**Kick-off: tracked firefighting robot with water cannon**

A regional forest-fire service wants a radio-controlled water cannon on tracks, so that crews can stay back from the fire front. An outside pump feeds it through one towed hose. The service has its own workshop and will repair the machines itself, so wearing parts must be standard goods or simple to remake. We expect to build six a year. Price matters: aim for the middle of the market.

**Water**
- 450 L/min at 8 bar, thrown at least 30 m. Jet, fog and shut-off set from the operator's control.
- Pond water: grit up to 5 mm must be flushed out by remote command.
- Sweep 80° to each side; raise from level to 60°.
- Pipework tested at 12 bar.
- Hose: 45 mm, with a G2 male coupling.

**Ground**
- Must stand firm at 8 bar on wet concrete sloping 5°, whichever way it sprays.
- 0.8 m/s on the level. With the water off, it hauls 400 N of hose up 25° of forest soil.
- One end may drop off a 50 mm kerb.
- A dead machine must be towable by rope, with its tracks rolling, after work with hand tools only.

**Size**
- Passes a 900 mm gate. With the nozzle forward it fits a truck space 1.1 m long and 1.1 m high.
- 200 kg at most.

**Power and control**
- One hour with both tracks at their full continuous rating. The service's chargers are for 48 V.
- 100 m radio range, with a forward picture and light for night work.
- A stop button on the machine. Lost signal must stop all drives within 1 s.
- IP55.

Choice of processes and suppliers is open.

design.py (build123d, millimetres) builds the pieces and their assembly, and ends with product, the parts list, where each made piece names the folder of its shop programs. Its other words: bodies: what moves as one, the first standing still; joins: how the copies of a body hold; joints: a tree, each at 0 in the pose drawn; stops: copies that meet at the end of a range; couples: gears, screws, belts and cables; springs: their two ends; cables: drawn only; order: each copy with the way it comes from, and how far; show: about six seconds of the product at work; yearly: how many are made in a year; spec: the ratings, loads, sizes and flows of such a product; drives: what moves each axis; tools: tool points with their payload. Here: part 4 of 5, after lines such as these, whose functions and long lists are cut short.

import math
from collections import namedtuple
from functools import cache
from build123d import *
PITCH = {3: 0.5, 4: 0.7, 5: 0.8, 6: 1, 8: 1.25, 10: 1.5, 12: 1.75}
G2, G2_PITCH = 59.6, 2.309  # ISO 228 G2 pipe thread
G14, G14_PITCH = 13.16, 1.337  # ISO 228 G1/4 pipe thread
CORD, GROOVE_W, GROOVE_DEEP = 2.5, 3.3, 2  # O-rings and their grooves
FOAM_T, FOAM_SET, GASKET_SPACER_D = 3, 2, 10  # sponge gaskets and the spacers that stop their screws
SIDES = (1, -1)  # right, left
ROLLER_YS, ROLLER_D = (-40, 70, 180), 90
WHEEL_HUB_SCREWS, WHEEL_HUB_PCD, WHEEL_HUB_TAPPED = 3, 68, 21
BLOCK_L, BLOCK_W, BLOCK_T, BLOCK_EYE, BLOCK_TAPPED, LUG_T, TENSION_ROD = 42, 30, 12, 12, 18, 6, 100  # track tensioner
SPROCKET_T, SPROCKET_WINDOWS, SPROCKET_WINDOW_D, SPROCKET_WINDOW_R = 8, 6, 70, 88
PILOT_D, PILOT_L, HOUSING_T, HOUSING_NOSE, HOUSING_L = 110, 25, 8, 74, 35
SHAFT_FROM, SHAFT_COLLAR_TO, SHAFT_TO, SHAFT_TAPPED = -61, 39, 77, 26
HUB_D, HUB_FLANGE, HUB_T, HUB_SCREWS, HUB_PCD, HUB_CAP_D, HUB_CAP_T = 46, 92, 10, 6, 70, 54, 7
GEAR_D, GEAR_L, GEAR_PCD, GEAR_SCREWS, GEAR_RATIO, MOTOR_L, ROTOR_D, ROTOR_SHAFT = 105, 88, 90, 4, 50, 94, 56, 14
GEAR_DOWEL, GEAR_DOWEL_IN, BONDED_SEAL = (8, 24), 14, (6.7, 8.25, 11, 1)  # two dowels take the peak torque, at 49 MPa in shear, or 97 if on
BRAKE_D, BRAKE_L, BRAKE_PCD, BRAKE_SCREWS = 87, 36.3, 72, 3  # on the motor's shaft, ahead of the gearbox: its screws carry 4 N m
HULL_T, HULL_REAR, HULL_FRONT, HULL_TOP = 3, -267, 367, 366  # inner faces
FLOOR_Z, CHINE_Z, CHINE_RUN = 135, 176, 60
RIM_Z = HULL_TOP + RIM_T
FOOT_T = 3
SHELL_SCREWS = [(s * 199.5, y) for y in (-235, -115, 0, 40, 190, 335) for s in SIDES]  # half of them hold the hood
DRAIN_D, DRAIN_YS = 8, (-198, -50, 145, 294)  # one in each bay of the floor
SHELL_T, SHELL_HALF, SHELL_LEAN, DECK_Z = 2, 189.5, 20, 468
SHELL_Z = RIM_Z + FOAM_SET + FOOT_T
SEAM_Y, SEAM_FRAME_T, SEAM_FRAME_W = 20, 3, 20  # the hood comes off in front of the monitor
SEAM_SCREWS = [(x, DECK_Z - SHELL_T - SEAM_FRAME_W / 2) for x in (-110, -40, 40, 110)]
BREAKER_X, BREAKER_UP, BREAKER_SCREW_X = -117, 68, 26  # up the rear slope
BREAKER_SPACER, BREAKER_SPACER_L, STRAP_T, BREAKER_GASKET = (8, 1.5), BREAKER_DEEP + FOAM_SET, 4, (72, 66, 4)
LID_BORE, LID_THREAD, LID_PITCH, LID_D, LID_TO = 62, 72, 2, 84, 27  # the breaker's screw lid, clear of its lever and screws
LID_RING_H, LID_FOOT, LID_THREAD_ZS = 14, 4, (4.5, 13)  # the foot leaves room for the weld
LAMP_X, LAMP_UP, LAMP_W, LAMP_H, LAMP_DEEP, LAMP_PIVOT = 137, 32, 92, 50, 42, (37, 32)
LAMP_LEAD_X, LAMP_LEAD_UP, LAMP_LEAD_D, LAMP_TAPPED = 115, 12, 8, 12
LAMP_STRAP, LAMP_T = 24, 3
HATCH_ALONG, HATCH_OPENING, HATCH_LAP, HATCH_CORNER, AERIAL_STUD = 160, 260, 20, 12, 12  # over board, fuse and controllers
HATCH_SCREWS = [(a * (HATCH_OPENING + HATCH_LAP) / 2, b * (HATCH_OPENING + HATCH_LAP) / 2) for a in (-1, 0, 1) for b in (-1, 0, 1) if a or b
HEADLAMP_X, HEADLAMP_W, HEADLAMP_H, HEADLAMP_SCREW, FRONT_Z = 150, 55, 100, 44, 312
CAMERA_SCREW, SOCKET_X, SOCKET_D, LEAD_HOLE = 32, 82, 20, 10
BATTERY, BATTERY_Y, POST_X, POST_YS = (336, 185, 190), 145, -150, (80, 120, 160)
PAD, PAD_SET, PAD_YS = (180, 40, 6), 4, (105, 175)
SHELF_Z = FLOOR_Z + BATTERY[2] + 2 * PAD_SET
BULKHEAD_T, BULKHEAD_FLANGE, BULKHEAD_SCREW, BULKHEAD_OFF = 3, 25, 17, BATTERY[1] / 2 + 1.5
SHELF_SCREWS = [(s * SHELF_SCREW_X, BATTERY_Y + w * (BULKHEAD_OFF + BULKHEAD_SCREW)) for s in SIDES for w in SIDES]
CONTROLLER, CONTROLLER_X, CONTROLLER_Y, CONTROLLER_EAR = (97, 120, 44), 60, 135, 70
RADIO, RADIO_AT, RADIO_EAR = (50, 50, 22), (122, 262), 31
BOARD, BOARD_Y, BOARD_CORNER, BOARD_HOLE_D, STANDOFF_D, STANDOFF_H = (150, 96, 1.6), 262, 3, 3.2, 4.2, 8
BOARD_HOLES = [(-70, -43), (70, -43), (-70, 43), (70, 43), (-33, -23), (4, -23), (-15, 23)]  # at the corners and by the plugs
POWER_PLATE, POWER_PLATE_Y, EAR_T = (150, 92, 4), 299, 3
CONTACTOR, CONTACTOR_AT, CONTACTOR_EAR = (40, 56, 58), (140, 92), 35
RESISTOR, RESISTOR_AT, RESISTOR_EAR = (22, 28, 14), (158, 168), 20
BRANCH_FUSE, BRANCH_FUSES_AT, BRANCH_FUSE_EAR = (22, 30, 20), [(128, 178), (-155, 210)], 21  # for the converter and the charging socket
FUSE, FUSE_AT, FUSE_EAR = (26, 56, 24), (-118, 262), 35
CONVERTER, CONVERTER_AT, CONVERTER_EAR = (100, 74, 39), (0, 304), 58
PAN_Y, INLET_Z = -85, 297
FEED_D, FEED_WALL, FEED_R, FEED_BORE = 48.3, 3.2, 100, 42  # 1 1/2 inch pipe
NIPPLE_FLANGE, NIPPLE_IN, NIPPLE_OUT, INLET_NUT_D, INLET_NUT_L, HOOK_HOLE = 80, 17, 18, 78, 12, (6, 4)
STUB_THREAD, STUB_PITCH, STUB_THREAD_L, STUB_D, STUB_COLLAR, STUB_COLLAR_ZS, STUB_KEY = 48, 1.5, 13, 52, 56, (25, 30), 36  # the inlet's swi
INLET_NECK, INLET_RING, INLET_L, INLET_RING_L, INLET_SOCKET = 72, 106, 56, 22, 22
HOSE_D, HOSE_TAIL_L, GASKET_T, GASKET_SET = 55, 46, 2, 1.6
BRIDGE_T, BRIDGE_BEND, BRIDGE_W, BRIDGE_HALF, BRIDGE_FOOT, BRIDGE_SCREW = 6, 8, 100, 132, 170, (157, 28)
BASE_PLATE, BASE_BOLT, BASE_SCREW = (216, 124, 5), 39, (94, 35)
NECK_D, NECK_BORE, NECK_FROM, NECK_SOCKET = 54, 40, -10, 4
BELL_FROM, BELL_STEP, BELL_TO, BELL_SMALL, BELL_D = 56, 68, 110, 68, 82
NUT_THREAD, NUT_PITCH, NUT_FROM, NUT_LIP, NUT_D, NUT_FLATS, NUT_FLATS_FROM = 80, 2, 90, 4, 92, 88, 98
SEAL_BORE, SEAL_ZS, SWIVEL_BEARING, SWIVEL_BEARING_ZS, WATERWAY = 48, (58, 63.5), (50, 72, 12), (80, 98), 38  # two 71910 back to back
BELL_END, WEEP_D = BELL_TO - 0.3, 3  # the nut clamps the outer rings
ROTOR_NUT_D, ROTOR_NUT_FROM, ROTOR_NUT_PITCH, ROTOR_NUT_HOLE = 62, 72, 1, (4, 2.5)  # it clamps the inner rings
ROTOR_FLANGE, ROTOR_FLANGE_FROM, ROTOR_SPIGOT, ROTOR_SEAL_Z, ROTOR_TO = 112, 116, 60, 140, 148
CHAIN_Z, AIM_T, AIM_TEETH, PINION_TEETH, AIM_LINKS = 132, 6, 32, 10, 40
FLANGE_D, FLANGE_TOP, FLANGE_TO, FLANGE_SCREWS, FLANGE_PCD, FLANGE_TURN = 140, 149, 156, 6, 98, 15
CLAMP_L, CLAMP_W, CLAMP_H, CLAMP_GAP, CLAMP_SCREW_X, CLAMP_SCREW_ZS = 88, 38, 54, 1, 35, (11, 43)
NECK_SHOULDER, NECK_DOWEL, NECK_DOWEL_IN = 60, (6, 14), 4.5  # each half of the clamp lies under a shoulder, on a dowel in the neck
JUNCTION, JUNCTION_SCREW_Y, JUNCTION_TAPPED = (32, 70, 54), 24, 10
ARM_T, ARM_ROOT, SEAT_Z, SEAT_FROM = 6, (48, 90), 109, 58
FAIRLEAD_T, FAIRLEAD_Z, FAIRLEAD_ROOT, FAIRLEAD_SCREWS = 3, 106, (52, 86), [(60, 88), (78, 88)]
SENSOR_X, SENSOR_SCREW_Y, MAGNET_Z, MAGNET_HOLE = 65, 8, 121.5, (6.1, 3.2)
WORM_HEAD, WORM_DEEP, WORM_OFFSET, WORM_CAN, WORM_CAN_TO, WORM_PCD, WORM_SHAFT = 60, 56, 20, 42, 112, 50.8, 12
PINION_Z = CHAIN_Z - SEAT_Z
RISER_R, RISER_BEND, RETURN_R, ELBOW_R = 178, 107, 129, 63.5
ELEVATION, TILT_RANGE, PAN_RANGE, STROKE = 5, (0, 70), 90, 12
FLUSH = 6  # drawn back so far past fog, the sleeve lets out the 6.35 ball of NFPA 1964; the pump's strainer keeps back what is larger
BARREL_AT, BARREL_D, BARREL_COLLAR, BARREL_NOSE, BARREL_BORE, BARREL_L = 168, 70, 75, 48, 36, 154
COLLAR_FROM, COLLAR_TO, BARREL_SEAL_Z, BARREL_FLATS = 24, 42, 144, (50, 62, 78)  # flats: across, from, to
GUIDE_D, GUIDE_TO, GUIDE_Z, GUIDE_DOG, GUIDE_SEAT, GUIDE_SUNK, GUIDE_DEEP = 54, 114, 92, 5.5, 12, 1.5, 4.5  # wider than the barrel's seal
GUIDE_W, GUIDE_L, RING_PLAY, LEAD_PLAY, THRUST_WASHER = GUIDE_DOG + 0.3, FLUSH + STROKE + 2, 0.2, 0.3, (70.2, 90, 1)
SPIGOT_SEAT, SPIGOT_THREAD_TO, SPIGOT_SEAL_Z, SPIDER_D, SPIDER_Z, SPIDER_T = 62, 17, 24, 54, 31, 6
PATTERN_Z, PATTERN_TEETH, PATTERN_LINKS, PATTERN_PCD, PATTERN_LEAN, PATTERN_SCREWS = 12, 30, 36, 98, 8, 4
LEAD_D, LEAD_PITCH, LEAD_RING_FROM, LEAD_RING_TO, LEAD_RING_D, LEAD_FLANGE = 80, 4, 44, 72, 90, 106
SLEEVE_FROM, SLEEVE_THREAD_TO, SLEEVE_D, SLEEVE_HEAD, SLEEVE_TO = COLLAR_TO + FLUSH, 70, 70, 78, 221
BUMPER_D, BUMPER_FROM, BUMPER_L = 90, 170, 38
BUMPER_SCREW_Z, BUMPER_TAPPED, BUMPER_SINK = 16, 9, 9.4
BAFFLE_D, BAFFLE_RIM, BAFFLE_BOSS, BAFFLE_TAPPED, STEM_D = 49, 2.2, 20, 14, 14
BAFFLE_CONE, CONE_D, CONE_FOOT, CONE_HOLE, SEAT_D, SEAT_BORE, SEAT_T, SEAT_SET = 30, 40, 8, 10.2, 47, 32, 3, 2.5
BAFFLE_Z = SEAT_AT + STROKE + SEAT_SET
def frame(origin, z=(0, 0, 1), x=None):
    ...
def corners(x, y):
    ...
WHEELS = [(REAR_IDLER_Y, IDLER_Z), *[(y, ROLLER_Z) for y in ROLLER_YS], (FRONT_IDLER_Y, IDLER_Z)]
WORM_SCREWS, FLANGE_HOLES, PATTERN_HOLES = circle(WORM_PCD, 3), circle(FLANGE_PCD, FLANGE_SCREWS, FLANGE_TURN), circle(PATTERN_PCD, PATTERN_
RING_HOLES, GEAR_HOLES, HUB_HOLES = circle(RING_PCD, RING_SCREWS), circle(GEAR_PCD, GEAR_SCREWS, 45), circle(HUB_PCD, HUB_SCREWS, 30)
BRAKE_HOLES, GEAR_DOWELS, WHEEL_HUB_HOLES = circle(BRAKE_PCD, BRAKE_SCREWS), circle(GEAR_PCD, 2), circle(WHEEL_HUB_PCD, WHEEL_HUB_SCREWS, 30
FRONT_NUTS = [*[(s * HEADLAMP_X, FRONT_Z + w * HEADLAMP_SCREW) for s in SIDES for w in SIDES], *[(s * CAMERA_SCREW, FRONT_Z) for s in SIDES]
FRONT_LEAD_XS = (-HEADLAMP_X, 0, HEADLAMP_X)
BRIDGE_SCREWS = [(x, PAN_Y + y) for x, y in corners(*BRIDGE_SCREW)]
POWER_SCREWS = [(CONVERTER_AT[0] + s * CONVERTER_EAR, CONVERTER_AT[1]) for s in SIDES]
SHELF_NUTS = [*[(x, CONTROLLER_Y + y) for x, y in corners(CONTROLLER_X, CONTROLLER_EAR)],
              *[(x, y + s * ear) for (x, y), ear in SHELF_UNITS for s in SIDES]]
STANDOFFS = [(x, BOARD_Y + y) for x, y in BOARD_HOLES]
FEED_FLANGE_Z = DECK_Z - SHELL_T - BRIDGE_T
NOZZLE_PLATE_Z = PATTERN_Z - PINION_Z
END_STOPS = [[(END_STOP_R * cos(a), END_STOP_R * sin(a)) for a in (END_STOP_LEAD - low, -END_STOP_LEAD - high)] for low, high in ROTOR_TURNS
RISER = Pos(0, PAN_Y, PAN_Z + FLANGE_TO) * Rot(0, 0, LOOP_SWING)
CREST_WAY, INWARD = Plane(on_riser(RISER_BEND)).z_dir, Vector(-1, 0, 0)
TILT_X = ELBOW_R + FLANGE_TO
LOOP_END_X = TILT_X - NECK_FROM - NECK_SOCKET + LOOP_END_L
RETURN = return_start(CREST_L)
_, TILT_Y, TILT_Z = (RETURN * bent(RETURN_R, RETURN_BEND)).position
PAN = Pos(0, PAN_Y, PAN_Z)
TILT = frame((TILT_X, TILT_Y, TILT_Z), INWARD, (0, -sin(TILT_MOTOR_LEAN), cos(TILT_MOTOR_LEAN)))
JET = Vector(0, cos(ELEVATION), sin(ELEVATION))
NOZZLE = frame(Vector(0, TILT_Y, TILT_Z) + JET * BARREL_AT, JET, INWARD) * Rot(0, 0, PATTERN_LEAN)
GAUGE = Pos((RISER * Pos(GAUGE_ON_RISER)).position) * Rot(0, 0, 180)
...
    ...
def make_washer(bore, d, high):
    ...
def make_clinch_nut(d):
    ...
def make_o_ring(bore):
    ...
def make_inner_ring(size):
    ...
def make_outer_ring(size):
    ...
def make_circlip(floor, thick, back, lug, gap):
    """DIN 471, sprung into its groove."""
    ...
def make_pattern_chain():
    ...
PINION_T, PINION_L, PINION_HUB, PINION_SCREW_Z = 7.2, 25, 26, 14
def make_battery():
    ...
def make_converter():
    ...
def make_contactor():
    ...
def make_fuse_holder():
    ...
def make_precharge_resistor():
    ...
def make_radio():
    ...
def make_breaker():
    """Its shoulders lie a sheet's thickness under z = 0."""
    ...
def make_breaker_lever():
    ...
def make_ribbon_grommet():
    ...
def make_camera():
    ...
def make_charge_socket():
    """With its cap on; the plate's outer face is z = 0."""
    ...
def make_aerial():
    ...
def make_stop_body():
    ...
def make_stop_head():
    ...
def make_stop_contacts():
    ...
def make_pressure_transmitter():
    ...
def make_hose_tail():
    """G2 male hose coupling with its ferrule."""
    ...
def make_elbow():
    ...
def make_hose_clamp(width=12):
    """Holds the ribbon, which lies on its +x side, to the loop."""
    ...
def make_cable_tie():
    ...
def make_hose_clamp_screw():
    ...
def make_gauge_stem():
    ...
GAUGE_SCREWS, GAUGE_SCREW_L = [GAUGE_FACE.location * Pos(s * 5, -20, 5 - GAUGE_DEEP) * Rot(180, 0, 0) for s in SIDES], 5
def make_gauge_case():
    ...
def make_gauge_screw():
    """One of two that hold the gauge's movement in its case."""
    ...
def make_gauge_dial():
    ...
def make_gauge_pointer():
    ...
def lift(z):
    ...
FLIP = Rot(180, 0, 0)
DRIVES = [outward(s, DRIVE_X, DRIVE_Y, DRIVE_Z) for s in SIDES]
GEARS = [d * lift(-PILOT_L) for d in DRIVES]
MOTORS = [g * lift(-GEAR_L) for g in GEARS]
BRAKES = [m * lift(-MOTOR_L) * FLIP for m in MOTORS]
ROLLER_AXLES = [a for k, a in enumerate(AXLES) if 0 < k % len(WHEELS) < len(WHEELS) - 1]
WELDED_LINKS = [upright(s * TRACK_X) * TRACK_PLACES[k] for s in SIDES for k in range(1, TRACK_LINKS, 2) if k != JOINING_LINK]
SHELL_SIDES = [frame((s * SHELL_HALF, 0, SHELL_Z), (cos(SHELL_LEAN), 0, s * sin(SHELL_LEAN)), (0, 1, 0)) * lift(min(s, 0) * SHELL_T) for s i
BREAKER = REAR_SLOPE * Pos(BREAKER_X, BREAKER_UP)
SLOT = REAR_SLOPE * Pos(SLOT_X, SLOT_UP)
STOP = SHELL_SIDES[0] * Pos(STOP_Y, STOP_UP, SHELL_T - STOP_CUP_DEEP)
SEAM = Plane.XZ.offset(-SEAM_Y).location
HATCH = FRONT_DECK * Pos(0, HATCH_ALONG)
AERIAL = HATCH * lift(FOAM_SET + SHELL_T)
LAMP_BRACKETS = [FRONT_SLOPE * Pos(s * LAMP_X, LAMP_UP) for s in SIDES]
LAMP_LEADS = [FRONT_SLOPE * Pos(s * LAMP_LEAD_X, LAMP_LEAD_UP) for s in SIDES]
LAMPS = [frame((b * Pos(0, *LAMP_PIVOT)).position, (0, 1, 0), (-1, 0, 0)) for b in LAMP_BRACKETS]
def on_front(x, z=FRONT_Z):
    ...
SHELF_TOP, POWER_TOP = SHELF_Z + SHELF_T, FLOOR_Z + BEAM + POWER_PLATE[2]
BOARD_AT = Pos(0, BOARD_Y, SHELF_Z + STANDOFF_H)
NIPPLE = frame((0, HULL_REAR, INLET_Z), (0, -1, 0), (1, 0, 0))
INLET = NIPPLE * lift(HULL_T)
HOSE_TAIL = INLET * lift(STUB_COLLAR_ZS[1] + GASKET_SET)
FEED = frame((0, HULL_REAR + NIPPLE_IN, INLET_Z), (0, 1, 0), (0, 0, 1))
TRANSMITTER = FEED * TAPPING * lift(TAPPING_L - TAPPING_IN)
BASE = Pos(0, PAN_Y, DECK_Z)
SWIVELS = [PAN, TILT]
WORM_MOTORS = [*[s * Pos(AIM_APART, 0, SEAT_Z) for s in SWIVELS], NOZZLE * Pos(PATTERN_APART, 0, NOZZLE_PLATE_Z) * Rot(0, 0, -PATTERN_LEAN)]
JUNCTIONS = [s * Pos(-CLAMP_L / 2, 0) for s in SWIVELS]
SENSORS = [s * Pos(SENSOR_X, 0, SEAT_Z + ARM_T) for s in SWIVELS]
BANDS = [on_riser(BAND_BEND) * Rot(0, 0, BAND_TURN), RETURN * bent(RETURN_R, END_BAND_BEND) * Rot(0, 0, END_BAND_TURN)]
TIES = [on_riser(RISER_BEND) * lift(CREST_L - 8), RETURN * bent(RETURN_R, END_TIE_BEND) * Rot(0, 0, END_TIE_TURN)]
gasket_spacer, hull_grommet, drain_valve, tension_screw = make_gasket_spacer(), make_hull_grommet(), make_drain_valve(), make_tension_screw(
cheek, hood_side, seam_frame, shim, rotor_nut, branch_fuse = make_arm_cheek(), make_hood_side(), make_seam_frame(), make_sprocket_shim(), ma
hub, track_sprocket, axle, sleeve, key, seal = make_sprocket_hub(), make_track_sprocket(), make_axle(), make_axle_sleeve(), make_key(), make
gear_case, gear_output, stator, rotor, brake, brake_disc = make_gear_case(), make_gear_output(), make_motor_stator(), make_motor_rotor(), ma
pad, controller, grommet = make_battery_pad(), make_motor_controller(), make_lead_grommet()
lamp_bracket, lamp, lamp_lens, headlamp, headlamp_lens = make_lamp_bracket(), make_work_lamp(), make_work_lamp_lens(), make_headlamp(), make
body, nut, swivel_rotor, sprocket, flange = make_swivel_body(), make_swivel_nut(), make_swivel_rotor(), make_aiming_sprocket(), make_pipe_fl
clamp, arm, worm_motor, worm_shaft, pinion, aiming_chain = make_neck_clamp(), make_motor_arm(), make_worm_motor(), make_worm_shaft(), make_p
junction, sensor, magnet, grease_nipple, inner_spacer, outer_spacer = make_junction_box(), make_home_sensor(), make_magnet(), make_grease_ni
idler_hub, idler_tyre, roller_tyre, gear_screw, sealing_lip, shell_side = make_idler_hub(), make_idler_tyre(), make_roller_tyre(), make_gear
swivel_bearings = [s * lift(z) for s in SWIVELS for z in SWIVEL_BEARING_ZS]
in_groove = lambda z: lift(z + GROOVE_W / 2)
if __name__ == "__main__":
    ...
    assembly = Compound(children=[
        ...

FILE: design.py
        *[d * lift(SHAFT_TO + 1 + HUB_CAP_T) * make_hex_bolt(10, 30) for d in DRIVES],  # Hub bolt
        *[d * lift(HUB_SEAT) * shim for d in DRIVES],  # Sprocket shim
        *[d * lift(SPROCKET_Z) * track_sprocket for d in DRIVES],  # Track sprocket
        *[d * Pos(x, y, SPROCKET_Z + SPROCKET_T) * make_cap_screw(8, 20) for d in DRIVES for x, y in HUB_HOLES],  # Sprocket screw
        *[g * gear_case for g in GEARS],  # Gear case
        *[g * gear_output for g in GEARS],  # Gear output
        *[g * Pos(x, y, GEAR_DOWEL_IN) * FLIP * make_dowel(*GEAR_DOWEL) for g in GEARS for x, y in GEAR_DOWELS],  # Gear dowel
        *[d * Pos(x, y, HOUSING_T) * make_washer(*BONDED_SEAL[1:]) for d in DRIVES for x, y in GEAR_HOLES],  # Sealing ring
        *[d * Pos(x, y, HOUSING_T) * sealing_lip for d in DRIVES for x, y in GEAR_HOLES],  # Sealing lip
        *[d * Pos(x, y, HOUSING_T + BONDED_SEAL[3]) * gear_screw for d in DRIVES for x, y in GEAR_HOLES],  # Gear screw
        *[m * stator for m in MOTORS],  # Motor stator
        *[m * rotor for m in MOTORS],  # Motor rotor
        *[b * brake for b in BRAKES],  # Brake body
        *[b * brake_disc for b in BRAKES],  # Brake disc
        *[b * Pos(x, y, BRAKE_L) * make_cap_screw(4, 45) for b in BRAKES for x, y in BRAKE_HOLES],  # Brake screw

        *[Pos(0, y, FLOOR_Z) * drain_valve for y in DRAIN_YS],  # Drain valve
        *[Pos(0, y, z) * pad for z in (FLOOR_Z, SHELF_Z - PAD[2]) for y in PAD_YS],  # Battery pad
        Pos(0, BATTERY_Y, FLOOR_Z + PAD_SET) * make_battery(),  # Battery-1
        lift(SHELF_Z) * make_shelf(),  # Shelf-1
        *[Pos(x, y, SHELF_Z - BULKHEAD_T) * FLIP * make_clinch_nut(5) for x, y in SHELF_SCREWS],  # Bulkhead nut
        *[Pos(x, y, SHELF_TOP) * make_cap_screw(5, 10) for x, y in SHELF_SCREWS],  # Shelf screw
        *[Pos(x, y, SHELF_Z) * FLIP * make_clinch_nut(4) for x, y in SHELF_NUTS],  # Shelf nut
        *[Pos(x, y, SHELF_Z) * make_washer(3, STANDOFF_D, STANDOFF_H) for x, y in STANDOFFS],  # Standoff
        BOARD_AT * make_control_board(),  # Control board-1
        *[BOARD_AT * Pos(x, y, BOARD[2]) * make_cap_screw(3, 8) for x, y in BOARD_HOLES],  # Board screw
        *[Pos(s * CONTROLLER_X, CONTROLLER_Y, SHELF_TOP) * controller for s in SIDES],  # Motor controller
        Pos(*RADIO_AT, SHELF_TOP) * make_radio(),  # Radio-1
        Pos(*CONTACTOR_AT, SHELF_TOP) * make_contactor(),  # Contactor-1
        Pos(*RESISTOR_AT, SHELF_TOP) * make_precharge_resistor(),  # Precharge resistor-1
        *[Pos(x, y, SHELF_TOP) * branch_fuse for x, y in BRANCH_FUSES_AT],  # Branch fuse
        Pos(*FUSE_AT, SHELF_TOP) * make_fuse_holder(),  # Fuse holder-1
        Pos(*CONVERTER_AT, POWER_TOP) * make_converter(),  # Converter-1
        *[Pos(x, y, POWER_TOP + EAR_T) * make_cap_screw(4, 8) for x, y in POWER_SCREWS],  # Power screw
        *[Pos(x, y, SHELF_TOP + EAR_T) * make_cap_screw(4, 8) for x, y in SHELF_NUTS],  # Unit screw
        *[on_front(s * HEADLAMP_X) * headlamp for s in SIDES],  # Headlamp
        *[on_front(s * HEADLAMP_X) * headlamp_lens for s in SIDES],  # Headlamp lens
        on_front(0) * make_camera(),  # Camera-1
        *[on_front(x, z) * lift(EAR_T) * make_button_screw(4, 8) for x, z in FRONT_NUTS],  # Front screw
        *[on_front(x, z) * lift(-HULL_T) * FLIP * make_clinch_nut(4) for x, z in FRONT_NUTS],  # Front nut
        *[on_front(x) * lift(-HULL_T) * hull_grommet for x in FRONT_LEAD_XS],  # Hull grommet
        on_front(SOCKET_X) * make_charge_socket(),  # Charge socket-1
        on_front(SOCKET_X) * lift(-HULL_T) * FLIP * make_panel_nut(SOCKET_D, 24, 4),  # Charge socket nut-1

        lift(RIM_Z) * make_shell_gasket(),  # Shell gasket-1
        *[Pos(x, y, RIM_Z) * gasket_spacer for x, y in SHELL_SCREWS],  # Shell spacer
        lift(SHELL_Z - FOOT_T) * make_shell_foot(),  # Shell foot-1
        make_shell_top(),  # Shell top-1
        *[place * shell_side for place in SHELL_SIDES],  # Shell side
        lift(SHELL_Z - FOOT_T) * make_hood_foot(),  # Hood foot-1
        make_hood_top(),  # Hood top-1
        SHELL_SIDES[1] * hood_side,  # Hood side-1
        SHELL_SIDES[0] * make_right_hood_side(),  # Right hood side-1
        *[SEAM * lift(z) * seam_frame for z in (FOAM_SET, -SEAM_FRAME_T)],  # Seam frame
        SEAM * lift(FOAM_SET - FOAM_T) * make_seam_gasket(),  # Seam gasket-1
        *[SEAM * Pos(x, y) * gasket_spacer for x, y in SEAM_SCREWS],  # Seam spacer
        *[SEAM * Pos(x, y, FOAM_SET + SEAM_FRAME_T) * make_clinch_nut(5) for x, y in SEAM_SCREWS],  # Seam nut
        *[SEAM * Pos(x, y, -SEAM_FRAME_T) * FLIP * make_button_screw(5, 12) for x, y in SEAM_SCREWS],  # Seam screw
        *[Pos(x, y, SHELL_Z) * make_button_screw(5, 10) for x, y in SHELL_SCREWS],  # Shell screw
        BREAKER * lift(-SHELL_T - FOAM_T) * make_breaker_gasket(),  # Breaker gasket-1
        BREAKER * lift(-FOAM_SET) * make_breaker(),  # Breaker-1
        BREAKER * lift(-FOAM_SET) * make_breaker_lever(),  # Breaker lever-1
        *[BREAKER * Pos(s * BREAKER_SCREW_X, 0, -SHELL_T - BREAKER_SPACER_L) * make_breaker_spacer() for s in SIDES],  # Breaker spacer
        BREAKER * lift(-SHELL_T - BREAKER_SPACER_L - STRAP_T) * make_breaker_strap(),  # Breaker strap-1
        *[BREAKER * Pos(s * BREAKER_SCREW_X, 0) * make_cap_screw(4, 60) for s in SIDES],  # Breaker screw
        BREAKER * make_lid_ring(),  # Lid ring-1
        BREAKER * make_breaker_lid(),  # Breaker lid-1
        BREAKER * lift(LID_RING_H) * make_lid_gasket(),  # Lid gasket-1
        SLOT * make_ribbon_grommet(),  # Ribbon grommet-1
        STOP * make_stop_cup(),  # Stop cup-1
        STOP * make_stop_body(),  # Stop button body-1
        STOP * make_stop_head(),  # Stop button head-1
        STOP * lift(-SHELL_T) * FLIP * make_washer(22, 29, 6),  # Stop button nut-1
        STOP * make_stop_contacts(),  # Stop button contacts-1
        *[HATCH * Pos(x, y, -SHELL_T) * FLIP * make_clinch_nut(5) for x, y in HATCH_SCREWS],  # Hatch nut
        HATCH * make_hatch_gasket(),  # Hatch gasket-1
        *[HATCH * Pos(x, y) * gasket_spacer for x, y in HATCH_SCREWS],  # Hatch spacer
        HATCH * lift(FOAM_SET) * make_hatch(),  # Hatch-1
        *[AERIAL * Pos(x, y) * make_button_screw(5, 10) for x, y in HATCH_SCREWS],  # Hatch screw
        AERIAL * make_aerial(),  # Aerial-1
        AERIAL * lift(-SHELL_T) * FLIP * make_panel_nut(AERIAL_STUD, 18, 6),  # Aerial nut-1
        *[place * lamp_bracket for place in LAMP_BRACKETS],  # Lamp bracket
        *[place * lift(LAMP_T) * make_button_screw(8, 16) for place in LAMP_BRACKETS],  # Lamp bolt
        *[place * lift(-SHELL_T) * FLIP * make_lock_nut(8) for place in LAMP_BRACKETS],  # Lamp nut
        *[place * grommet for place in LAMP_LEADS],  # Lead grommet
        *[place * lamp for place in LAMPS],  # Work lamp
        *[place * lamp_lens for place in LAMPS],  # Work lamp lens
        *[place * frame((s * (LAMP_W / 2 + LAMP_T), 0, 0), (s, 0, 0), (0, 1, 0)) * make_button_screw(5, 12) for place in LAMPS for s in SIDES],  # Lamp screw

        NIPPLE * make_inlet_nipple(),  # Inlet nipple-1
        INLET * make_inlet_nut(),  # Inlet nut-1
        INLET * make_inlet_stub(),  # Inlet stub-1
        INLET * make_inlet_coupling(),  # Inlet coupling-1
        INLET * lift(STUB_COLLAR_ZS[1]) * make_washer(FEED_BORE + 3, G2 - 2, GASKET_T),  # Inlet gasket-1
        HOSE_TAIL * make_hose_tail(),  # Hose tail-1
        FEED * make_feed_pipe(),  # Feed pipe-1
        TRANSMITTER * make_transmitter_boss(),  # Transmitter boss-1
        TRANSMITTER * make_pressure_transmitter(),  # Pressure transmitter-1
        Pos(0, PAN_Y, FEED_FLANGE_Z) * make_feed_flange(),  # Feed flange-1
        Pos(0, PAN_Y, RIM_Z) * make_monitor_bridge(),  # Monitor bridge-1
        *[Pos(x, y, RIM_Z + BRIDGE_T) * make_cap_screw(6, 12) for x, y in BRIDGE_SCREWS],  # Bridge screw
        BASE * make_monitor_plate(),  # Monitor plate-1
        BASE * lift(BASE_PLATE[2]) * make_monitor_foot(),  # Monitor foot-1
        BASE * lift(BASE_PLATE[2]) * in_groove(FOOT_SEAL_Z) * make_o_ring(NECK_D - 2 * GROOVE_DEEP),  # Foot seal-1
        *[BASE * Pos(x, y, BASE_PLATE[2]) * make_hex_bolt(8, 25) for x, y in corners(BASE_BOLT, BASE_BOLT)],  # Base bolt
        *[BASE * Pos(x, y, BASE_PLATE[2]) * make_hex_bolt(6, 16) for x, y in corners(*BASE_SCREW)],  # Deck bolt

        *[s * body for s in SWIVELS],  # Swivel body
        *[s * nut for s in SWIVELS],  # Swivel nut
        *[s * swivel_rotor for s in SWIVELS],  # Swivel rotor
        *[place * make_inner_ring(SWIVEL_BEARING) for place in swivel_bearings],  # Swivel bearing inner
        *[place * make_outer_ring(SWIVEL_BEARING) for place in swivel_bearings],  # Swivel bearing outer
        *[s * lift(SWIVEL_BEARING_ZS[0] + SWIVEL_BEARING[2]) * inner_spacer for s in SWIVELS],  # Inner spacer
        *[s * lift(SWIVEL_BEARING_ZS[0] + SWIVEL_BEARING[2]) * outer_spacer for s in SWIVELS],  # Outer spacer
        *[s * rotor_nut for s in SWIVELS],  # Rotor nut
        *[s * Pos(x, y, ROTOR_FLANGE_FROM) * FLIP * make_cap_screw(5, 12) for s, stops in zip(SWIVELS, END_STOPS) for x, y in stops],  # End stop screw
        *[s * in_groove(z) * make_o_ring(SEAL_BORE - 2 * GROOVE_DEEP) for s in SWIVELS for z in SEAL_ZS],  # Swivel seal
        *[s * in_groove(ROTOR_SEAL_Z) * make_o_ring(ROTOR_SPIGOT - 2 * GROOVE_DEEP) for s in SWIVELS],  # Flange seal
        *[s * NIPPLE_AT * grease_nipple for s in SWIVELS],  # Grease nipple
        *[s * place * lift(-MAGNET_HOLE[1]) * magnet for s, place in zip(SWIVELS, MAGNETS)],  # Home magnet
        *[s * lift(CHAIN_Z - AIM_T / 2) * sprocket for s in SWIVELS],  # Aiming sprocket
        *[s * flange for s in SWIVELS],  # Pipe flange
        *[s * Pos(x, y, FLANGE_TOP) * make_hex_bolt(6, 30) for s in SWIVELS for x, y in FLANGE_HOLES],  # Flange bolt
        *[s * half * clamp for s in SWIVELS for half in (Pos(), lift(CLAMP_H) * FLIP)],  # Neck clamp
        *[s * place * lift(-NECK_DOWEL_IN) * make_dowel(*NECK_DOWEL) for s in SWIVELS for place in NECK_DOWELS],  # Neck dowel
        *[s * arm for s in SWIVELS],  # Motor arm
        *[s * Plane.XZ.offset(-CLAMP_W - ARM_T).location * cheek for s in SWIVELS],  # Arm cheek
        *[s * frame((w * CLAMP_SCREW_X, -CLAMP_W - ARM_T, z), (0, -1, 0)) * make_cap_screw(6, 100) for s in SWIVELS for w in SIDES for z in CLAMP_SCREW_ZS],  # Clamp screw
        *[s * frame((w * CLAMP_SCREW_X, CLAMP_W + ARM_T, z), (0, 1, 0)) * make_lock_nut(6) for s in SWIVELS for w in SIDES for z in CLAMP_SCREW_ZS],  # Clamp nut
        PAN * make_ribbon_guide(),  # Ribbon guide-1
        *[PAN * frame((x, -CLAMP_W - ARM_T - FAIRLEAD_T, z), (0, -1, 0)) * make_button_screw(5, 10) for x, z in FAIRLEAD_SCREWS],  # Ribbon guide screw
        *[place * junction for place in JUNCTIONS],  # Junction box
        *[place * frame((10 - JUNCTION[0], w * JUNCTION_SCREW_Y, CLAMP_H / 2), (-1, 0, 0)) * make_cap_screw(4, 30) for place in JUNCTIONS for w in SIDES],  # Junction screw
        *[place * sensor for place in SENSORS],  # Home sensor
        *[place * Pos(0, w * SENSOR_SCREW_Y, 3.5) * make_cap_screw(3, 8) for place in SENSORS for w in SIDES],  # Sensor screw
        *[place * worm_motor for place in WORM_MOTORS[:2]],  # Aiming motor
        *[place * worm_shaft for place in WORM_MOTORS[:2]],  # Aiming motor shaft
        WORM_MOTORS[2] * worm_motor,  # Pattern motor-1
        WORM_MOTORS[2] * worm_shaft,  # Pattern motor shaft-1
        *[place * Pos(x, y, ARM_T) * make_hex_bolt(6, 16) for place in WORM_MOTORS for x, y in WORM_SCREWS],  # Motor screw
        *[place * lift(PINION_Z) * pinion for place in WORM_MOTORS],  # Pinion
        *[place * frame((0, WORM_SHAFT / 2 + 6, PINION_Z + PINION_SCREW_Z), (0, 1, 0)) * make_set_screw(5, 6) for place in WORM_MOTORS],  # Pinion screw
        *[s * lift(CHAIN_Z) * aiming_chain for s in SWIVELS],  # Aiming chain

        RISER * make_loop_riser(),  # Loop riser-1
        RETURN * make_loop_return(),  # Loop return-1
        TILT * lift(TILT_X - LOOP_END_X) * make_loop_end(),  # Loop end-1
        GAUGE * make_gauge_boss(),  # Gauge boss-1
        GAUGE * make_gauge_stem(),  # Gauge stem-1
        GAUGE * make_gauge_case(),  # Gauge case-1
        GAUGE * make_gauge_dial(),  # Gauge dial-1
        GAUGE * make_gauge_pointer(),  # Gauge pointer-1
        *[GAUGE * place * make_gauge_screw() for place in GAUGE_SCREWS],  # Gauge screw
        *[place * make_hose_clamp() for place in BANDS],  # Hose clamp
        *[place * make_hose_clamp_screw() for place in BANDS],  # Hose clamp screw
        *[place * make_cable_tie() for place in TIES],  # Cable tie

        frame((ELBOW_R, TILT_Y, TILT_Z), INWARD, JET) * make_elbow(),  # Elbow-1
        NOZZLE * make_outlet_spigot(),  # Outlet spigot-1
        NOZZLE * in_groove(SPIGOT_SEAL_Z) * make_o_ring(SPIDER_D - 2 * GROOVE_DEEP),  # Spigot seal-1
        NOZZLE * lift(NOZZLE_PLATE_Z) * make_nozzle_plate(),  # Nozzle plate-1
        NOZZLE * make_nozzle_barrel(),  # Nozzle barrel-1
        NOZZLE * in_groove(BARREL_SEAL_Z) * make_o_ring(BARREL_NOSE - 2 * GROOVE_DEEP),  # Barrel seal-1
        NOZZLE * lift(BARREL_CLIP_Z + 0.1) * make_circlip(67, 2.5, 6.6, 8.1, 7.7),  # Barrel circlip-1
        NOZZLE * lift(THRUST_WASHER_Z) * make_washer(*THRUST_WASHER),  # Thrust washer-1
        NOZZLE * lift(SPIDER_Z) * make_nozzle_spider(),  # Nozzle spider-1
        NOZZLE * make_baffle_stem(),  # Baffle stem-1
        NOZZLE * make_baffle(),  # Baffle-1
        NOZZLE * make_baffle_cone(),  # Baffle cone-1
        NOZZLE * lift(BAFFLE_Z - SEAT_T) * make_baffle_seat(),  # Baffle seat-1
        NOZZLE * lift(SPIDER_Z) * FLIP * make_lock_nut(10),  # Baffle nut-1
        NOZZLE * make_pattern_ring(),  # Pattern ring-1
        NOZZLE * lift(PATTERN_Z - AIM_T / 2) * make_pattern_sprocket(),  # Pattern sprocket-1
        *[NOZZLE * Pos(x, y, PATTERN_FLANGE_Z + AIM_T) * make_cap_screw(4, 12) for x, y in PATTERN_HOLES],  # Ring screw
        NOZZLE * lift(PATTERN_Z) * make_pattern_chain(),  # Pattern chain-1
        NOZZLE * make_pattern_sleeve(),  # Pattern sleeve-1
        *[NOZZLE * place * lift(-GUIDE_SUNK) * make_guide_screw() for place in GUIDES],  # Guide screw
        NOZZLE * lift(BUMPER_FROM) * make_nozzle_bumper(),  # Nozzle bumper-1
        *[NOZZLE * lift(BUMPER_FROM) * place * lift((2.24 * 4 - BUMPER_SINK) / 2) * make_countersunk_screw(4, 12) for place in BUMPER_SCREWS],  # Bumper screw
    ])

# ---------------------------------------------------------------- the product

STEEL, STAINLESS, ALUMINIUM = "mild steel S235", "stainless steel 304", "aluminium 6061-T6"
BLACK, RED, ZINC = "#26272b paint", "#b5201c paint", "zinc steel"


def made(material, finish, *names, **more):
    return {name: {"folder": name.lower().replace(" ", "_"), "material": material, "finish": finish, **more} for name in names}


def standard(size, *names, **more):
    return {name: {"bought": size, **more} for name in names}


def unit(what, springy=False, **parts):
    """The parts of a bought unit, each as (material, finish, grams, threads...)."""
    return {name.replace("_", " "): {"bought": what, "material": material, "finish": finish, "grams": grams,
                                     **({"threads": threads} if threads else {}), **({"flexible": True} if springy else {})}
            for name, (material, finish, grams, *threads) in parts.items()}


def thread(male, d, start, end, pitch=None):
    start, end = ([0, 0, p] if isinstance(p, (int, float)) else list(p) for p in (start, end))
    return {"male": male, "d": d, "pitch": pitch or PITCH[d], "from": start, "to": end}


def worm_motor_parts(name):
    return {name: ("zinc alloy", "#1c1c1e paint", 980, *[thread(False, 6, (x, y, 0), (x, y, -13)) for x, y in WORM_SCREWS]), name + "_shaft": ("steel", "steel", 90)}


PIECES = {
    **made(STEEL, BLACK, "Hull wrap", "Right hull side", "Left hull side", "Hull flank", "Hull rim", "Knee plate",
           "Bulkhead", "Power plate", "Drive tube", "Drive ring", "Bumper rail", "Tow plate",
           "Tie end", "Tension lug", "Shell foot", "Shell top", "Shell side", "Hatch", "Lamp bracket", "Monitor bridge", "Ribbon guide", "Cleat", "Joining cleat",
           "Motor arm", "Arm cheek", "Hood foot", "Hood top", "Hood side", "Right hood side", "Stop cup", "Seam frame"),
    **made("structural steel S355", BLACK, "Cross beam", "Track post", "Track plate", "Frame tie", "Tie arm"),
    **made("spring steel", ZINC, "Tension spring"),
    **made(STAINLESS, "stainless steel", "Shell spacer", "Hatch spacer", "Seam spacer", folder="gasket_spacer"),
    **made(STEEL, ZINC, "Tension block", "Breaker strap", "Breaker spacer", "Crush sleeve"),
    **made("free-cutting steel 11SMnPb30", ZINC, "Axle", "Axle sleeve", "Hub cap", "Spring guide"),
    **made("steel C45", ZINC, "Sprocket hub"),
    **made("steel C45", BLACK, "Track sprocket"),
    **made("alloy steel 42CrMo4", "nickel", "Drive shaft"),
    **made("rubber NR", "black rubber", "Idler tyre", "Roller tyre"),
    **made("PA6", "black plastic", "Rear idler", folder="idler"),
    **made("PA6", "#6e1a1c plastic", "Front idler", folder="idler"),
    **made(ALUMINIUM, "black anodised aluminium", "Bearing housing", "Neck clamp", "Road roller", "Idler hub"),
    **made(ALUMINIUM, "aluminium", "Bearing spacer"),
    **made("aluminium 5052-H32", "aluminium", "Shelf"),
    **made("foam", "black foam", "Battery pad", "Shell gasket", "Hatch gasket", "Seam gasket", "Breaker gasket"),
    **made("rubber EPDM", "black rubber", "Baffle seat", "Lid gasket"),
    **made("FR4", "green", "Control board"),
    **made(STAINLESS, "stainless steel", "Feed pipe", "Feed flange", "Transmitter boss", "Monitor foot", "Loop end", "Inner spacer",
           "Outer spacer", "Nozzle spider", "Aiming sprocket", "Pattern sprocket", "Sprocket shim"),
    **made(STAINLESS, BLACK, "Monitor plate"),
    **made(STAINLESS, RED, "Pipe flange", "Loop riser", "Loop return", "Gauge boss", "Nozzle plate"),
    **made(STAINLESS, "stainless steel", "Inlet nipple", threads=[thread(True, G2, 5, NIPPLE_OUT, G2_PITCH), thread(False, STUB_THREAD, NIPPLE_TAPPED_TO, NIPPLE_OUT, STUB_PITCH)]),
    **made("brass C360", "brass", "Inlet nut", threads=[thread(False, G2, 0, INLET_NUT_L, G2_PITCH)]),
    **made("stainless steel 303", "stainless steel", "Inlet stub", threads=[thread(True, STUB_THREAD, STUB_SEAT - STUB_THREAD_L, STUB_SEAT - 3, STUB_PITCH)]),
    **made("brass C360", "brass", "Inlet coupling", threads=[thread(False, G2, STUB_COLLAR_ZS[1] + 5, INLET_L - 4, G2_PITCH)]),
    **made(STAINLESS, "stainless steel", "Swivel body", threads=[thread(True, NUT_THREAD, NUT_FROM + 2, BELL_END, NUT_PITCH)]),
    **made("brass C360", "nickel", "Swivel nut", threads=[thread(False, NUT_THREAD, NUT_FROM, BELL_TO - 4, NUT_PITCH)]),
    **made(ALUMINIUM, "#b5201c anodised aluminium", "Swivel rotor", threads=[thread(True, SWIVEL_BEARING[0], *ROTOR_THREAD, ROTOR_NUT_PITCH)]),
    **made("stainless steel 303", "stainless steel", "Rotor nut", threads=[thread(False, SWIVEL_BEARING[0], ROTOR_NUT_FROM, SWIVEL_BEARING_ZS[0], ROTOR_NUT_PITCH)]),
    **made(STAINLESS, RED, "Outlet spigot", threads=[thread(True, G2, 3, SPIGOT_THREAD_TO, G2_PITCH)]),
    **made(ALUMINIUM, "anodised aluminium", "Nozzle barrel", threads=[thread(False, G2, 0, SPIGOT_THREAD_TO, G2_PITCH)]),
    **made("acetal (POM)", "black plastic", "Pattern ring", threads=[thread(False, LEAD_D, LEAD_RING_FROM, LEAD_RING_TO, LEAD_PITCH)]),
    **made(ALUMINIUM, "anodised aluminium", "Pattern sleeve", threads=[thread(True, LEAD_D - LEAD_PLAY, SLEEVE_FROM, SLEEVE_THREAD_TO, LEAD_PITCH)]),
    **made("stainless steel 303", "stainless steel", "Baffle", threads=[thread(False, 10, BAFFLE_FROM, BAFFLE_FROM + BAFFLE_TAPPED)]),
    **made("stainless steel 303", "stainless steel", "Baffle cone"),
    **made("stainless steel 303", "stainless steel", "Baffle stem", threads=[thread(True, 10, STEM_ENDS[0], STEM_FROM - 3), thread(True, 10, STEM_TO + 3, STEM_ENDS[1])]),
    **made("acetal (POM)", "black plastic", "Nozzle bumper"),
    **made(STEEL, BLACK, "Lid ring", threads=[thread(True, LID_THREAD, LID_FOOT, LID_RING_H, LID_PITCH)]),
    **made("acetal (POM)", "black plastic", "Breaker lid", threads=[thread(False, LID_THREAD, *LID_THREAD_ZS, LID_PITCH)]),

    **standard("ISO4017 M8x45", "Tow bolt"), **standard("ISO4017 M10x25", "Axle bolt"),
    **standard("ISO4017 M10x30", "Hub bolt"), **standard("ISO4017 M10x35", "Front axle bolt"),
    **standard("ISO4017 M8x25", "Base bolt"), **standard("ISO4017 M6x16", "Deck bolt"), **standard("ISO4017 M6x30", "Flange bolt"),
    **standard("ISO7040 M8", "Tow nut", "Lamp nut"), **standard("ISO7040 M6", "Clamp nut", "Tension nut"), **standard("ISO7040 M10", "Baffle nut", finish="stainless steel"),
    **standard(f"ROD M6x{TENSION_ROD}", "Tension screw"), **standard("ISO4762 M6x16", "Housing screw"),
    **standard("ISO4762 M8x20", "Sprocket screw"), **standard("ISO4762 M6x25", "Idler screw", finish="stainless steel"), **standard("ISO4017 M10x20", "Tie bolt"),
    **standard("ISO2338 8x24", "Gear dowel"), **standard("ISO2338 6x14", "Neck dowel", finish="stainless steel"),
    **standard("ISO7380 M5x10", "Cleat screw", finish=ZINC), **standard("ISO7040 M5", "Cleat nut"),
    **standard("ISO4762 M4x45", "Brake screw"), **standard("ISO4762 M5x10", "Shelf screw"),
    **standard("ISO4762 M4x8", "Unit screw", "Power screw"),
    **standard("ISO4762 M6x12", "Bridge screw"), **standard("ISO4762 M6x100", "Clamp screw"),
    **standard("ISO4762 M4x30", "Junction screw"), **standard("ISO4762 M3x8", "Board screw", "Sensor screw"),
    **standard("ISO4762 M4x12", "Ring screw"), **standard("ISO7380 M4x8", "Front screw"), **standard("ISO7380 M5x10", "Shell screw", "Hatch screw", "Ribbon guide screw"),
    **standard("ISO7380 M5x12", "Lamp screw", "Seam screw"), **standard("ISO4762 M4x60", "Breaker screw"),
    **standard("ISO7380 M8x16", "Lamp bolt"), **standard("ISO4017 M6x16", "Motor screw"), **standard("ISO4026 M5x6", "Pinion screw"),
    **standard("ISO4762 M5x12", "End stop screw", finish="stainless steel"),
    **standard("CLINCH M4", "Shelf nut", "Front nut"), **standard("CLINCH M5", "Bulkhead nut", "Hatch nut", "Seam nut"),
    **standard("STANDOFF M3x8", "Standoff"), **standard("MAGNET 6x3", "Home magnet"),
    **standard("BEARING 6004", "Wheel bearing inner", "Wheel bearing outer", clearance="C4"), **standard("BEARING 6205", "Drive bearing inner", "Drive bearing outer"),
    **standard("ORING 106x2.5", "Housing seal"), **standard("ORING 50x2.5", "Foot seal", "Spigot seal"), **standard("ORING 44x2.5", "Swivel seal", "Barrel seal"),
    **standard("ORING 56x2.5", "Flange seal"), **standard("ISO10642 M4x12", "Bumper screw", finish="stainless steel"),

    **unit("angular contact ball bearing 71910, 25 degrees, matched for light preload, sealed, 50 x 72 x 12, stainless", Swivel_bearing_inner=("stainless steel", "stainless steel", 50),
           Swivel_bearing_outer=("stainless steel", "stainless steel", 82)),
    **unit("roller chain 10B-1, 119 pitches, with weld-on K1 tabs on both sides of each outer link", Track_chain=("steel", "blackened steel", 2326)),
    **unit("connecting link 10B-1 with two drilled K1 tabs and spring clip", Joining_link=("steel", "blackened steel", 15), Joining_plate=("steel", "blackened steel", 8)),
    **unit("connecting link 10B-1 with two drilled K1 tabs and spring clip", springy=True, Joining_clip=("spring steel", "blackened steel", 1)),
    **unit("slotted pan head screw M8 x 6 with full dog point 5.5 x 4.5, stainless", Guide_screw=("stainless steel", "stainless steel", 5, thread(True, 8, -GUIDE_SHANK, 0))),
    **unit("roller chain ISO 606 08B-1, a loop of 40 pitches", Aiming_chain=("steel", "grey steel", 356)),
    **unit("roller chain ISO 606 08B-1, a loop of 36 pitches", Pattern_chain=("steel", "grey steel", 320)),
    **unit("sprocket 08B-1, 10 teeth, bore 12, keyway 4", Pinion=("steel C45", ZINC, 115, thread(False, 5, (0, WORM_SHAFT / 2, PINION_SCREW_Z), (0, PINION_HUB / 2, PINION_SCREW_Z)))),
    **unit("parallel key DIN6885 A 8 x 7 x 32, steel C45", Key=("steel C45", "bright steel", 13)),
    **unit("bore circlip DIN 472 42 x 1.75, groove 44.5 x 1.85", springy=True, Wheel_circlip=("stainless spring steel 301", "stainless steel", 5.4)),
    **unit("bonded seal M6, 6.7 x 11 x 1, nitrile, 400 bar", Sealing_ring=(ZINC, ZINC, 0.32), Sealing_lip=("rubber", "black rubber", 0.02)),
    **unit("hexagon flange bolt DIN 6921 M6 x 45, 8.8, plain flange", Gear_screw=("steel", ZINC, 13, thread(True, 6, -GEAR_SCREW_L, 0))),
    **unit("pressure transmitter 16 bar, G1/4 with seal, 5 V, 0.5 to 4.5 V, M12 plug, IP67", Pressure_transmitter=("stainless steel", "stainless steel", 60, thread(True, G14, 0, -11, G14_PITCH))),
    **unit("shaft circlip DIN 471 25 x 1.2, groove 23.9 x 1.3", springy=True, Shaft_circlip=("spring steel", "blackened steel", 2)),
    **unit("shim washer DIN 988 70 x 90 x 1, stainless", Thrust_washer=("stainless steel", "stainless steel", 20)),
    **unit("shaft circlip DIN 471 70 x 2.5, groove 67 x 2.65", springy=True, Barrel_circlip=("stainless spring steel 301", "stainless steel", 22)),
    **unit("rotary shaft seal 30 x 47 x 7, type AS, nbr", Shaft_seal=("rubber", "black rubber", 16)),
    **unit("stainless grease nipple M6 x 1, cone head", Grease_nipple=("stainless steel", "stainless steel", 3, thread(True, 6, -5.5, 0))),
    **unit("brushless planetary gear motor 48 V 750 W, 3000 rpm, 2.4 N m, 50:1 gearbox, Hall sensors",
           Gear_case=("steel", "grey paint", 2600, *[thread(False, 6, (x, y, 0), (x, y, -15)) for x, y in GEAR_HOLES]), Gear_output=("steel", "steel", 1400),
           Motor_stator=("steel", "black paint", 2700, *[thread(False, 4, (x, y, -MOTOR_L), (x, y, 11 - MOTOR_L)) for x, y in BRAKE_HOLES]),
           Motor_rotor=("steel", "steel", 1200)),
    **unit("spring-applied brake 4 N m, 24 V, bore 14, 87 x 36.3", Brake_body=(STEEL, ZINC, 820),
           Brake_disc=("steel hub, aluminium disc with linings", "black linings", 80)),
    **unit("worm gear motor 24 V 12 rpm, 15 N m, 2 A, self-locking, Hall pulses, IP65", **worm_motor_parts("Aiming_motor")),
    **unit("worm gear motor 24 V 60 rpm, 6 N m, 4.5 A, self-locking, Hall pulses, IP65", **worm_motor_parts("Pattern_motor")),
    **unit("Hall sensor 5 V, potted, 12 x 24 x 9", Home_sensor=("PBT", "black plastic", 6)),
    **unit("sealed junction box IP67, 12 terminals, 10 A", Junction_box=("PA6", "#1c1c1e plastic", 110)),
    **unit("lithium iron phosphate battery 48 V 40 Ah, with protection board (BMS 80 A), thermistor and two handles", Battery=("ABS", "#2a4d8f plastic", 18000)),
    **unit("brushless motor controller 48 V, 20 A, 40 A peak", Motor_controller=("aluminium", "aluminium", 650)),
    **unit("DC converter 48 V to 24 V, 20 A, potted", Converter=("aluminium", "aluminium", 520)),
    **unit("contactor 48 V 100 A, coil 24 V 6 W", Contactor=("PA6", "black plastic", 380)),
    **unit("fuse holder with MIDI fuse 58 V 80 A", Fuse_holder=("PA6", "black plastic", 70)),
    **unit("covered fuse holder with blade fuse 58 V 15 A", Branch_fuse=("PA6", "black plastic", 20)),
    **unit("wirewound resistor 470 ohm 25 W, aluminium housed", Precharge_resistor=("aluminium", "aluminium", 16)),
    **unit("radio receiver and video transmitter 5 V 2 W, 150 m, with 16 A stop relay", Radio=("aluminium", "black paint", 90)),
    **unit("flat aerial 2.4 and 5.8 GHz, IP67", Aerial=("ABS", "black plastic", 70, thread(True, AERIAL_STUD, -14, 0)),
           Aerial_nut=("brass", "nickel", 8, thread(False, AERIAL_STUD, 0, 6))),
    **unit("camera 5 V 1 W, IP67", Camera=("aluminium", "grey paint", 120)),
    **unit("charging socket 58 V 10 A with cap, IP67", Charge_socket=("zinc alloy", "black paint", 30, thread(True, SOCKET_D, -12, 0, 1)),
           Charge_socket_nut=("brass", "nickel", 5, thread(False, SOCKET_D, 0, 4, 1))),
    **unit("circuit breaker, two-pole switch, 63 A, 125 V DC", Breaker=("PA6", "white plastic", 220), Breaker_lever=("PA6", "#1f3fb0 plastic", 4)),
    **unit("emergency stop switch for a 22 mm hole, 40 mm mushroom, twist release, NC 24 V 16 A, IP65", Stop_button_body=("pa6", "black plastic", 14, thread(True, 22, -13, -0.5, 1.5)), Stop_button_head=("pa6", "red plastic", 14),
           Stop_button_nut=("pa6", "grey plastic", 4, thread(False, 22, 0, 6, 1.5)), Stop_button_contacts=("pa6", "grey plastic", 28)),
    **unit("LED work lamp 24 V 12 W, IP67", Work_lamp=("aluminium", "#1c1c1e paint", 260,
                                                       *[thread(False, 5, (s * LAMP_W / 2, 0, 0), (s * (LAMP_W / 2 - LAMP_TAPPED), 0, 0)) for s in SIDES]),
           Work_lamp_lens=("PC", "white plastic", 12)),
    **unit("LED lamp 24 V 9 W, surface mount, IP67", Headlamp=("aluminium", "#1c1c1e paint", 130), Headlamp_lens=("PC", "white plastic", 25)),
    **unit("rubber grommet for a 46 x 12 slot, 2 mm panel", Ribbon_grommet=("rubber EPDM", "black rubber", 4)),
    **unit("rubber grommet for an 8 mm hole, 8 x 5, 2 mm panel", Lead_grommet=("rubber EPDM", "black rubber", 0.4)),
    **unit("rubber sealing plug for a 10 mm hole and a 4 mm cable", Hull_grommet=("rubber EPDM", "black rubber", 0.6)),
    **unit("rubber drain grommet with a one-way slit, for an 8 mm hole, 3 mm panel", Drain_valve=("rubber EPDM", "black rubber", 0.4)),
    **unit("cable tie 3.6 x 250", springy=True, Cable_tie=("PA6", "#a5203a plastic", 1)),
    **unit("flat hose gasket for G2, 2 mm", Inlet_gasket=("rubber EPDM", "black rubber", 3)),
    **unit("fire hose coupling, G2 male, for 45 mm hose", Hose_tail=("brass", "brass", 520, thread(True, G2, 0, INLET_SOCKET - GASKET_SET, G2_PITCH))),
    **unit("butt-weld elbow 90 degrees, 63.5 x 2, short radius", Elbow=(STAINLESS, RED, 305)),
    **unit("worm-drive hose clamp 60 to 80, 12 wide", springy=True, Hose_clamp=("stainless steel", "stainless steel", 17)),
    **unit("worm-drive hose clamp 60 to 80, 12 wide", Hose_clamp_screw=("stainless steel", "stainless steel", 14)),
    **unit("water pressure gauge, 63 dial, 16 bar, G1/4 stem", Gauge_stem=("brass", "brass", 38, thread(True, G14, 0, -11, G14_PITCH)),
           Gauge_case=(STEEL, "black paint", 77, *[thread(False, 3, place.position, (place * lift(-GAUGE_SCREW_L - 2)).position) for place in GAUGE_SCREWS]),
           Gauge_screw=("brass", "brass", 0.6, thread(True, 3, -GAUGE_SCREW_L, 0)),
           Gauge_dial=("aluminium", "white paint", 4), Gauge_pointer=("aluminium", "black paint", 0.3)),
}


def copies(name, *numbers):
    return [f"{name}-{k}" for k in numbers]


def batch(name, count, which=1):
    """The first, second or later set of so many copies."""
    return copies(name, *range((which - 1) * count + 1, which * count + 1))


def ones(which, *names):
    return [f"{name}-{which}" for name in names]


def at(place, x=0, y=0, z=0):
    return (place * Pos(x, y, z)).position


def way(place, x=0, y=0, z=1):
    return at(place, x, y, z) - place.position


def listed(vector):
    return [round(v, 4) for v in vector]


X, Y, Z = Vector(1, 0, 0), Vector(0, 1, 0), Vector(0, 0, 1)
HANDS = {1: "right", 2: "left"}
CLEATS = len(WELDED_LINKS) // 2
FOREMOST_CLEAT = max(range(CLEATS), key=lambda k: WELDED_LINKS[k].position.Y)
WHEEL_NAMES = ["rear idler", "rear roller", "middle roller", "front roller", "front idler"]
WHEEL_COPIES = [name for n in HANDS for name in (f"Rear idler-{n}", *batch("Road roller", len(ROLLER_YS), n), f"Front idler-{n}")]
WHEEL_BODIES = [f"{hand} {name}" for hand in HANDS.values() for name in WHEEL_NAMES]
IDLER_COPIES, ROLLER_COPIES = [*batch("Rear idler", 2), *batch("Front idler", 2)], batch("Road roller", len(ROLLER_AXLES))
IDLER_HUBS = dict(zip(IDLER_COPIES, batch("Idler hub", len(IDLER_COPIES))))
TYRES = {wheel: batch(name, 2, k) for name, wheels in (("Idler tyre", IDLER_COPIES), ("Roller tyre", ROLLER_COPIES)) for k, wheel in enumerate(wheels, 1)}
AIMS = {1: "pan", 2: "tilt", 3: "pattern"}
WORM_PARTS = {1: ones(1, "Aiming motor", "Aiming motor shaft"), 2: ones(2, "Aiming motor", "Aiming motor shaft"), 3: ones(1, "Pattern motor", "Pattern motor shaft")}
GAUGE_PARTS = [*ones(1, "Gauge stem", "Gauge case", "Gauge dial", "Gauge pointer"), *batch("Gauge screw", 2)]


def swivel_rotor_parts(n):
    return [*ones(n, "Swivel rotor", "Inner spacer", "Rotor nut", "Flange seal", "Home magnet", "Aiming sprocket", "Pipe flange"),
            *batch("Swivel bearing inner", 2, n), *batch("Swivel seal", 2, n), *batch("End stop screw", 2, n), *batch("Flange bolt", FLANGE_SCREWS, n)]


def hub_parts(wheel):
    return [IDLER_HUBS[wheel], *batch("Idler screw", WHEEL_HUB_SCREWS, IDLER_COPIES.index(wheel) + 1)] if wheel in IDLER_HUBS else []


def take_up_parts(n):
    front = n * len(WHEELS)
    return [*ones(front, "Axle", "Axle sleeve"), *batch("Wheel bearing inner", 2, front),
            *[part for k in (n, n + 2) for part in ones(k, "Tension block", "Front axle bolt", "Tension screw", "Spring guide", "Tension nut")]]


BODIES = {
    "frame": ["Hull wrap-1"],
    **{f"{hand} sprocket": [*ones(n, "Drive shaft", "Shaft circlip", "Sprocket hub", "Sprocket shim", "Hub cap", "Hub bolt", "Track sprocket", "Gear output"),
                            *batch("Key", 2, n), *batch("Drive bearing inner", 2, n), *batch("Sprocket screw", HUB_SCREWS, n)] for n, hand in HANDS.items()},
    **{f"{hand} rotor": ones(n, "Motor rotor", "Brake disc") for n, hand in HANDS.items()},
    **{f"{hand} take-up": take_up_parts(n) for n, hand in HANDS.items()},
    **{body: [wheel, *TYRES[wheel], *hub_parts(wheel), *batch("Wheel bearing outer", 2, n), *batch("Wheel circlip", 2, n)]
       for n, (body, wheel) in enumerate(zip(WHEEL_BODIES, WHEEL_COPIES), 1)},
    "loop": [*swivel_rotor_parts(1), *ones(1, "Loop riser", "Loop return", "Loop end", "Gauge boss"), *GAUGE_PARTS, *batch("Cable tie", 2),
             *batch("Hose clamp", 2), *batch("Hose clamp screw", 2),
             *ones(2, "Swivel body", "Swivel nut", "Outer spacer", "Grease nipple", "Motor arm", "Arm cheek", "Junction box", "Home sensor", "Aiming motor", "Aiming chain"),
             *[copy for name, count in (("Swivel bearing outer", 2), ("Neck clamp", 2), ("Neck dowel", 2), ("Clamp screw", 4), ("Clamp nut", 4),
                                        ("Junction screw", 2), ("Sensor screw", 2), ("Motor screw", 3)) for copy in batch(name, count, 2)]],
    "nozzle": [*swivel_rotor_parts(2), *batch("Motor screw", 3, 3),
               *ones(1, "Elbow", "Outlet spigot", "Spigot seal", "Nozzle plate", "Nozzle barrel", "Barrel seal", "Barrel circlip", "Thrust washer", "Nozzle spider",
                     "Baffle stem", "Baffle", "Baffle cone", "Baffle seat", "Baffle nut", "Pattern motor", "Pattern chain")],
    **{f"{aim} pinion": [WORM_PARTS[n][1], *ones(n, "Pinion", "Pinion screw")] for n, aim in AIMS.items()},
    "ring": [*ones(1, "Pattern ring", "Pattern sprocket"), *batch("Ring screw", PATTERN_SCREWS)],
    "sleeve": [*ones(1, "Pattern sleeve", "Nozzle bumper"), *batch("Guide screw", 2), *batch("Bumper screw", 2)],
}


def join(how, first, *others):
    return [[first, other, how] for other in others]


def seam(*parts):
    return [[a, b, "weld"] for a, b in zip(parts, parts[1:])]


HULL_SIDES = ones(1, "Right hull side", "Left hull side")
# The hull is welded in a jig, with one mandrel through both drive rings and bars through the axle holes of both inner track plates.
# The jigs for the monitor take each swivel body by its dowel holes.
# The rotor nuts, the inlet nut and every screw or rod in a tapped hole or clinch nut go in with threadlocker, which also seals those that pass through hull or shell.
# The gauge's stem is taped; monitor plate, lamp brackets and inlet nipple are bedded in sealant. These films are not drawn or listed
JOINS = [
    *join("weld", "Hull wrap-1", *HULL_SIDES, "Hull rim-1", *batch("Cross beam", 2), *batch("Bulkhead", 2), *batch("Bumper rail", 2)),
    *seam("Power plate-1", "Cross beam-2"),
    *[j for n, side in enumerate(HULL_SIDES, 1) for j in (*join("weld", side, *batch("Cross beam", 2)),
                                                          *join("weld", f"Hull flank-{n}", side, "Hull wrap-1", "Hull rim-1", f"Drive tube-{n}"),
                                                              *seam(side, *ones(n, "Drive tube", "Drive ring")))],
    *[j for n in HANDS for beam, post in zip(batch("Cross beam", 2), batch("Track post", 2, n)) for j in seam(beam, post, f"Track plate-{n}")],
    *[j for n in HANDS for k in (2 * n - 1, 2 * n) for j in seam(*ones(k, "Track post", "Tie arm"), f"Track plate-{n}", *ones(k, "Frame tie", "Tie end"))],
    *[j for n, side in enumerate(HULL_SIDES, 1) for k, beam in enumerate(batch("Cross beam", 2), 2 * n - 1) for knee in batch("Knee plate", 2, k)
      for j in join("weld", knee, side, beam, f"Track post-{k}")],
    *[j for n in range(1, 5) for j in seam(*ones(n, "Track plate", "Tension lug"))],
    *[j for n in HANDS for j in join("weld", f"Track chain-{n}", *batch("Cleat", CLEATS, n))],
    *[j for n, cover, sides in ((1, "Shell", batch("Shell side", 2)), (2, "Hood", ones(1, "Hood side", "Right hood side")))
      for j in (*join("weld", f"{cover} top-1", f"{cover} foot-1", f"Seam frame-{n}", *sides), *join("weld", f"{cover} foot-1", *sides), *join("weld", f"Seam frame-{n}", *sides))],
    *seam("Right hood side-1", "Stop cup-1"), *seam("Shell top-1", "Lid ring-1"), *[j for n in (1, 2) for j in seam(*ones(n, "Motor arm", "Arm cheek"))],
    *seam(*ones(1, "Inlet nipple", "Feed pipe", "Feed flange")), *seam("Feed pipe-1", "Transmitter boss-1"),
    *seam(*ones(1, "Monitor plate", "Monitor foot", "Swivel body")),
    *seam(*ones(1, "Pipe flange", "Loop riser", "Loop return", "Loop end"), "Swivel body-2"), *seam("Loop riser-1", "Gauge boss-1"),
    *seam("Pipe flange-2", *ones(1, "Elbow", "Outlet spigot", "Nozzle plate")),
    *[j for n, wheel in enumerate(WHEEL_COPIES, 1) for j in join("press", IDLER_HUBS.get(wheel, wheel), *batch("Wheel bearing outer", 2, n))],
    *[[wheel, hub, "press"] for wheel, hub in IDLER_HUBS.items()], *[j for wheel, tyres in TYRES.items() for j in join("glue", wheel, *tyres)],
    *[j for n in HANDS for j in join("glue", f"Gear case-{n}", *batch("Gear dowel", 2, n))],  # with retaining compound
    *[j for n in (1, 2) for j in join("glue", f"Swivel body-{n}", *batch("Neck dowel", 2, n))],  # with retaining compound
    *join("glue", "Baffle-1", "Baffle seat-1"),
    *[j for n in HANDS for j in join("press", *ones(n, "Bearing housing", "Shaft seal"))],
    *join("press", "Shelf-1", *batch("Shelf nut", len(SHELF_NUTS)), *batch("Standoff", len(STANDOFFS))),
    *join("press", "Hull wrap-1", *batch("Front nut", len(FRONT_NUTS)), *batch("Hull grommet", len(FRONT_LEAD_XS))),
    *join("press", "Hood top-1", *batch("Hatch nut", len(HATCH_SCREWS))), *join("press", "Seam frame-1", *batch("Seam nut", len(SEAM_SCREWS))),
    *join("glue", "Seam frame-1", "Seam gasket-1"), *join("glue", "Shell top-1", "Breaker gasket-1"), *join("glue", "Lid ring-1", "Lid gasket-1"),
    *join("glue", "Inlet nipple-1", "Inlet stub-1"),  # screwed together with locking thread sealant
    *[j for n in (1, 2) for j in join("press", f"Bulkhead-{n}", *copies("Bulkhead nut", 3 - n, 5 - n))],
    *join("glue", "Outlet spigot-1", "Nozzle barrel-1"),  # screwed together with locking thread sealant, against the pattern drive's torque both ways
    *join("glue", "Hull wrap-1", *batch("Battery pad", 2)), *join("glue", "Shelf-1", *batch("Battery pad", 2, 2)),
    *[j for n in (1, 2) for j in join("glue", *ones(n, "Swivel rotor", "Home magnet"))],
    *join("clamp", "Loop riser-1", "Hose clamp-1", "Cable tie-1"), *join("clamp", "Loop return-1", "Hose clamp-2", "Cable tie-2"),
    # Lamps and gauge come joined as their makers join them; the pointer sits on the gauge's movement
    *[[f"{lamp}-{n}", f"{lamp} lens-{n}", "glue"] for lamp in ("Headlamp", "Work lamp") for n in HANDS],
    *join("glue", "Gauge case-1", "Gauge dial-1"), *join("press", "Gauge dial-1", "Gauge pointer-1"),
]


def hinge(name, on, moves, place, axis, **more):
    return {"name": name, "type": "hinge", "on": on, "moves": moves, "at": listed(place.position), "axis": listed(axis), **more}


RING_TURN, FLUSH_TURN = 360 * STROKE / LEAD_PITCH, 360 * FLUSH / LEAD_PITCH
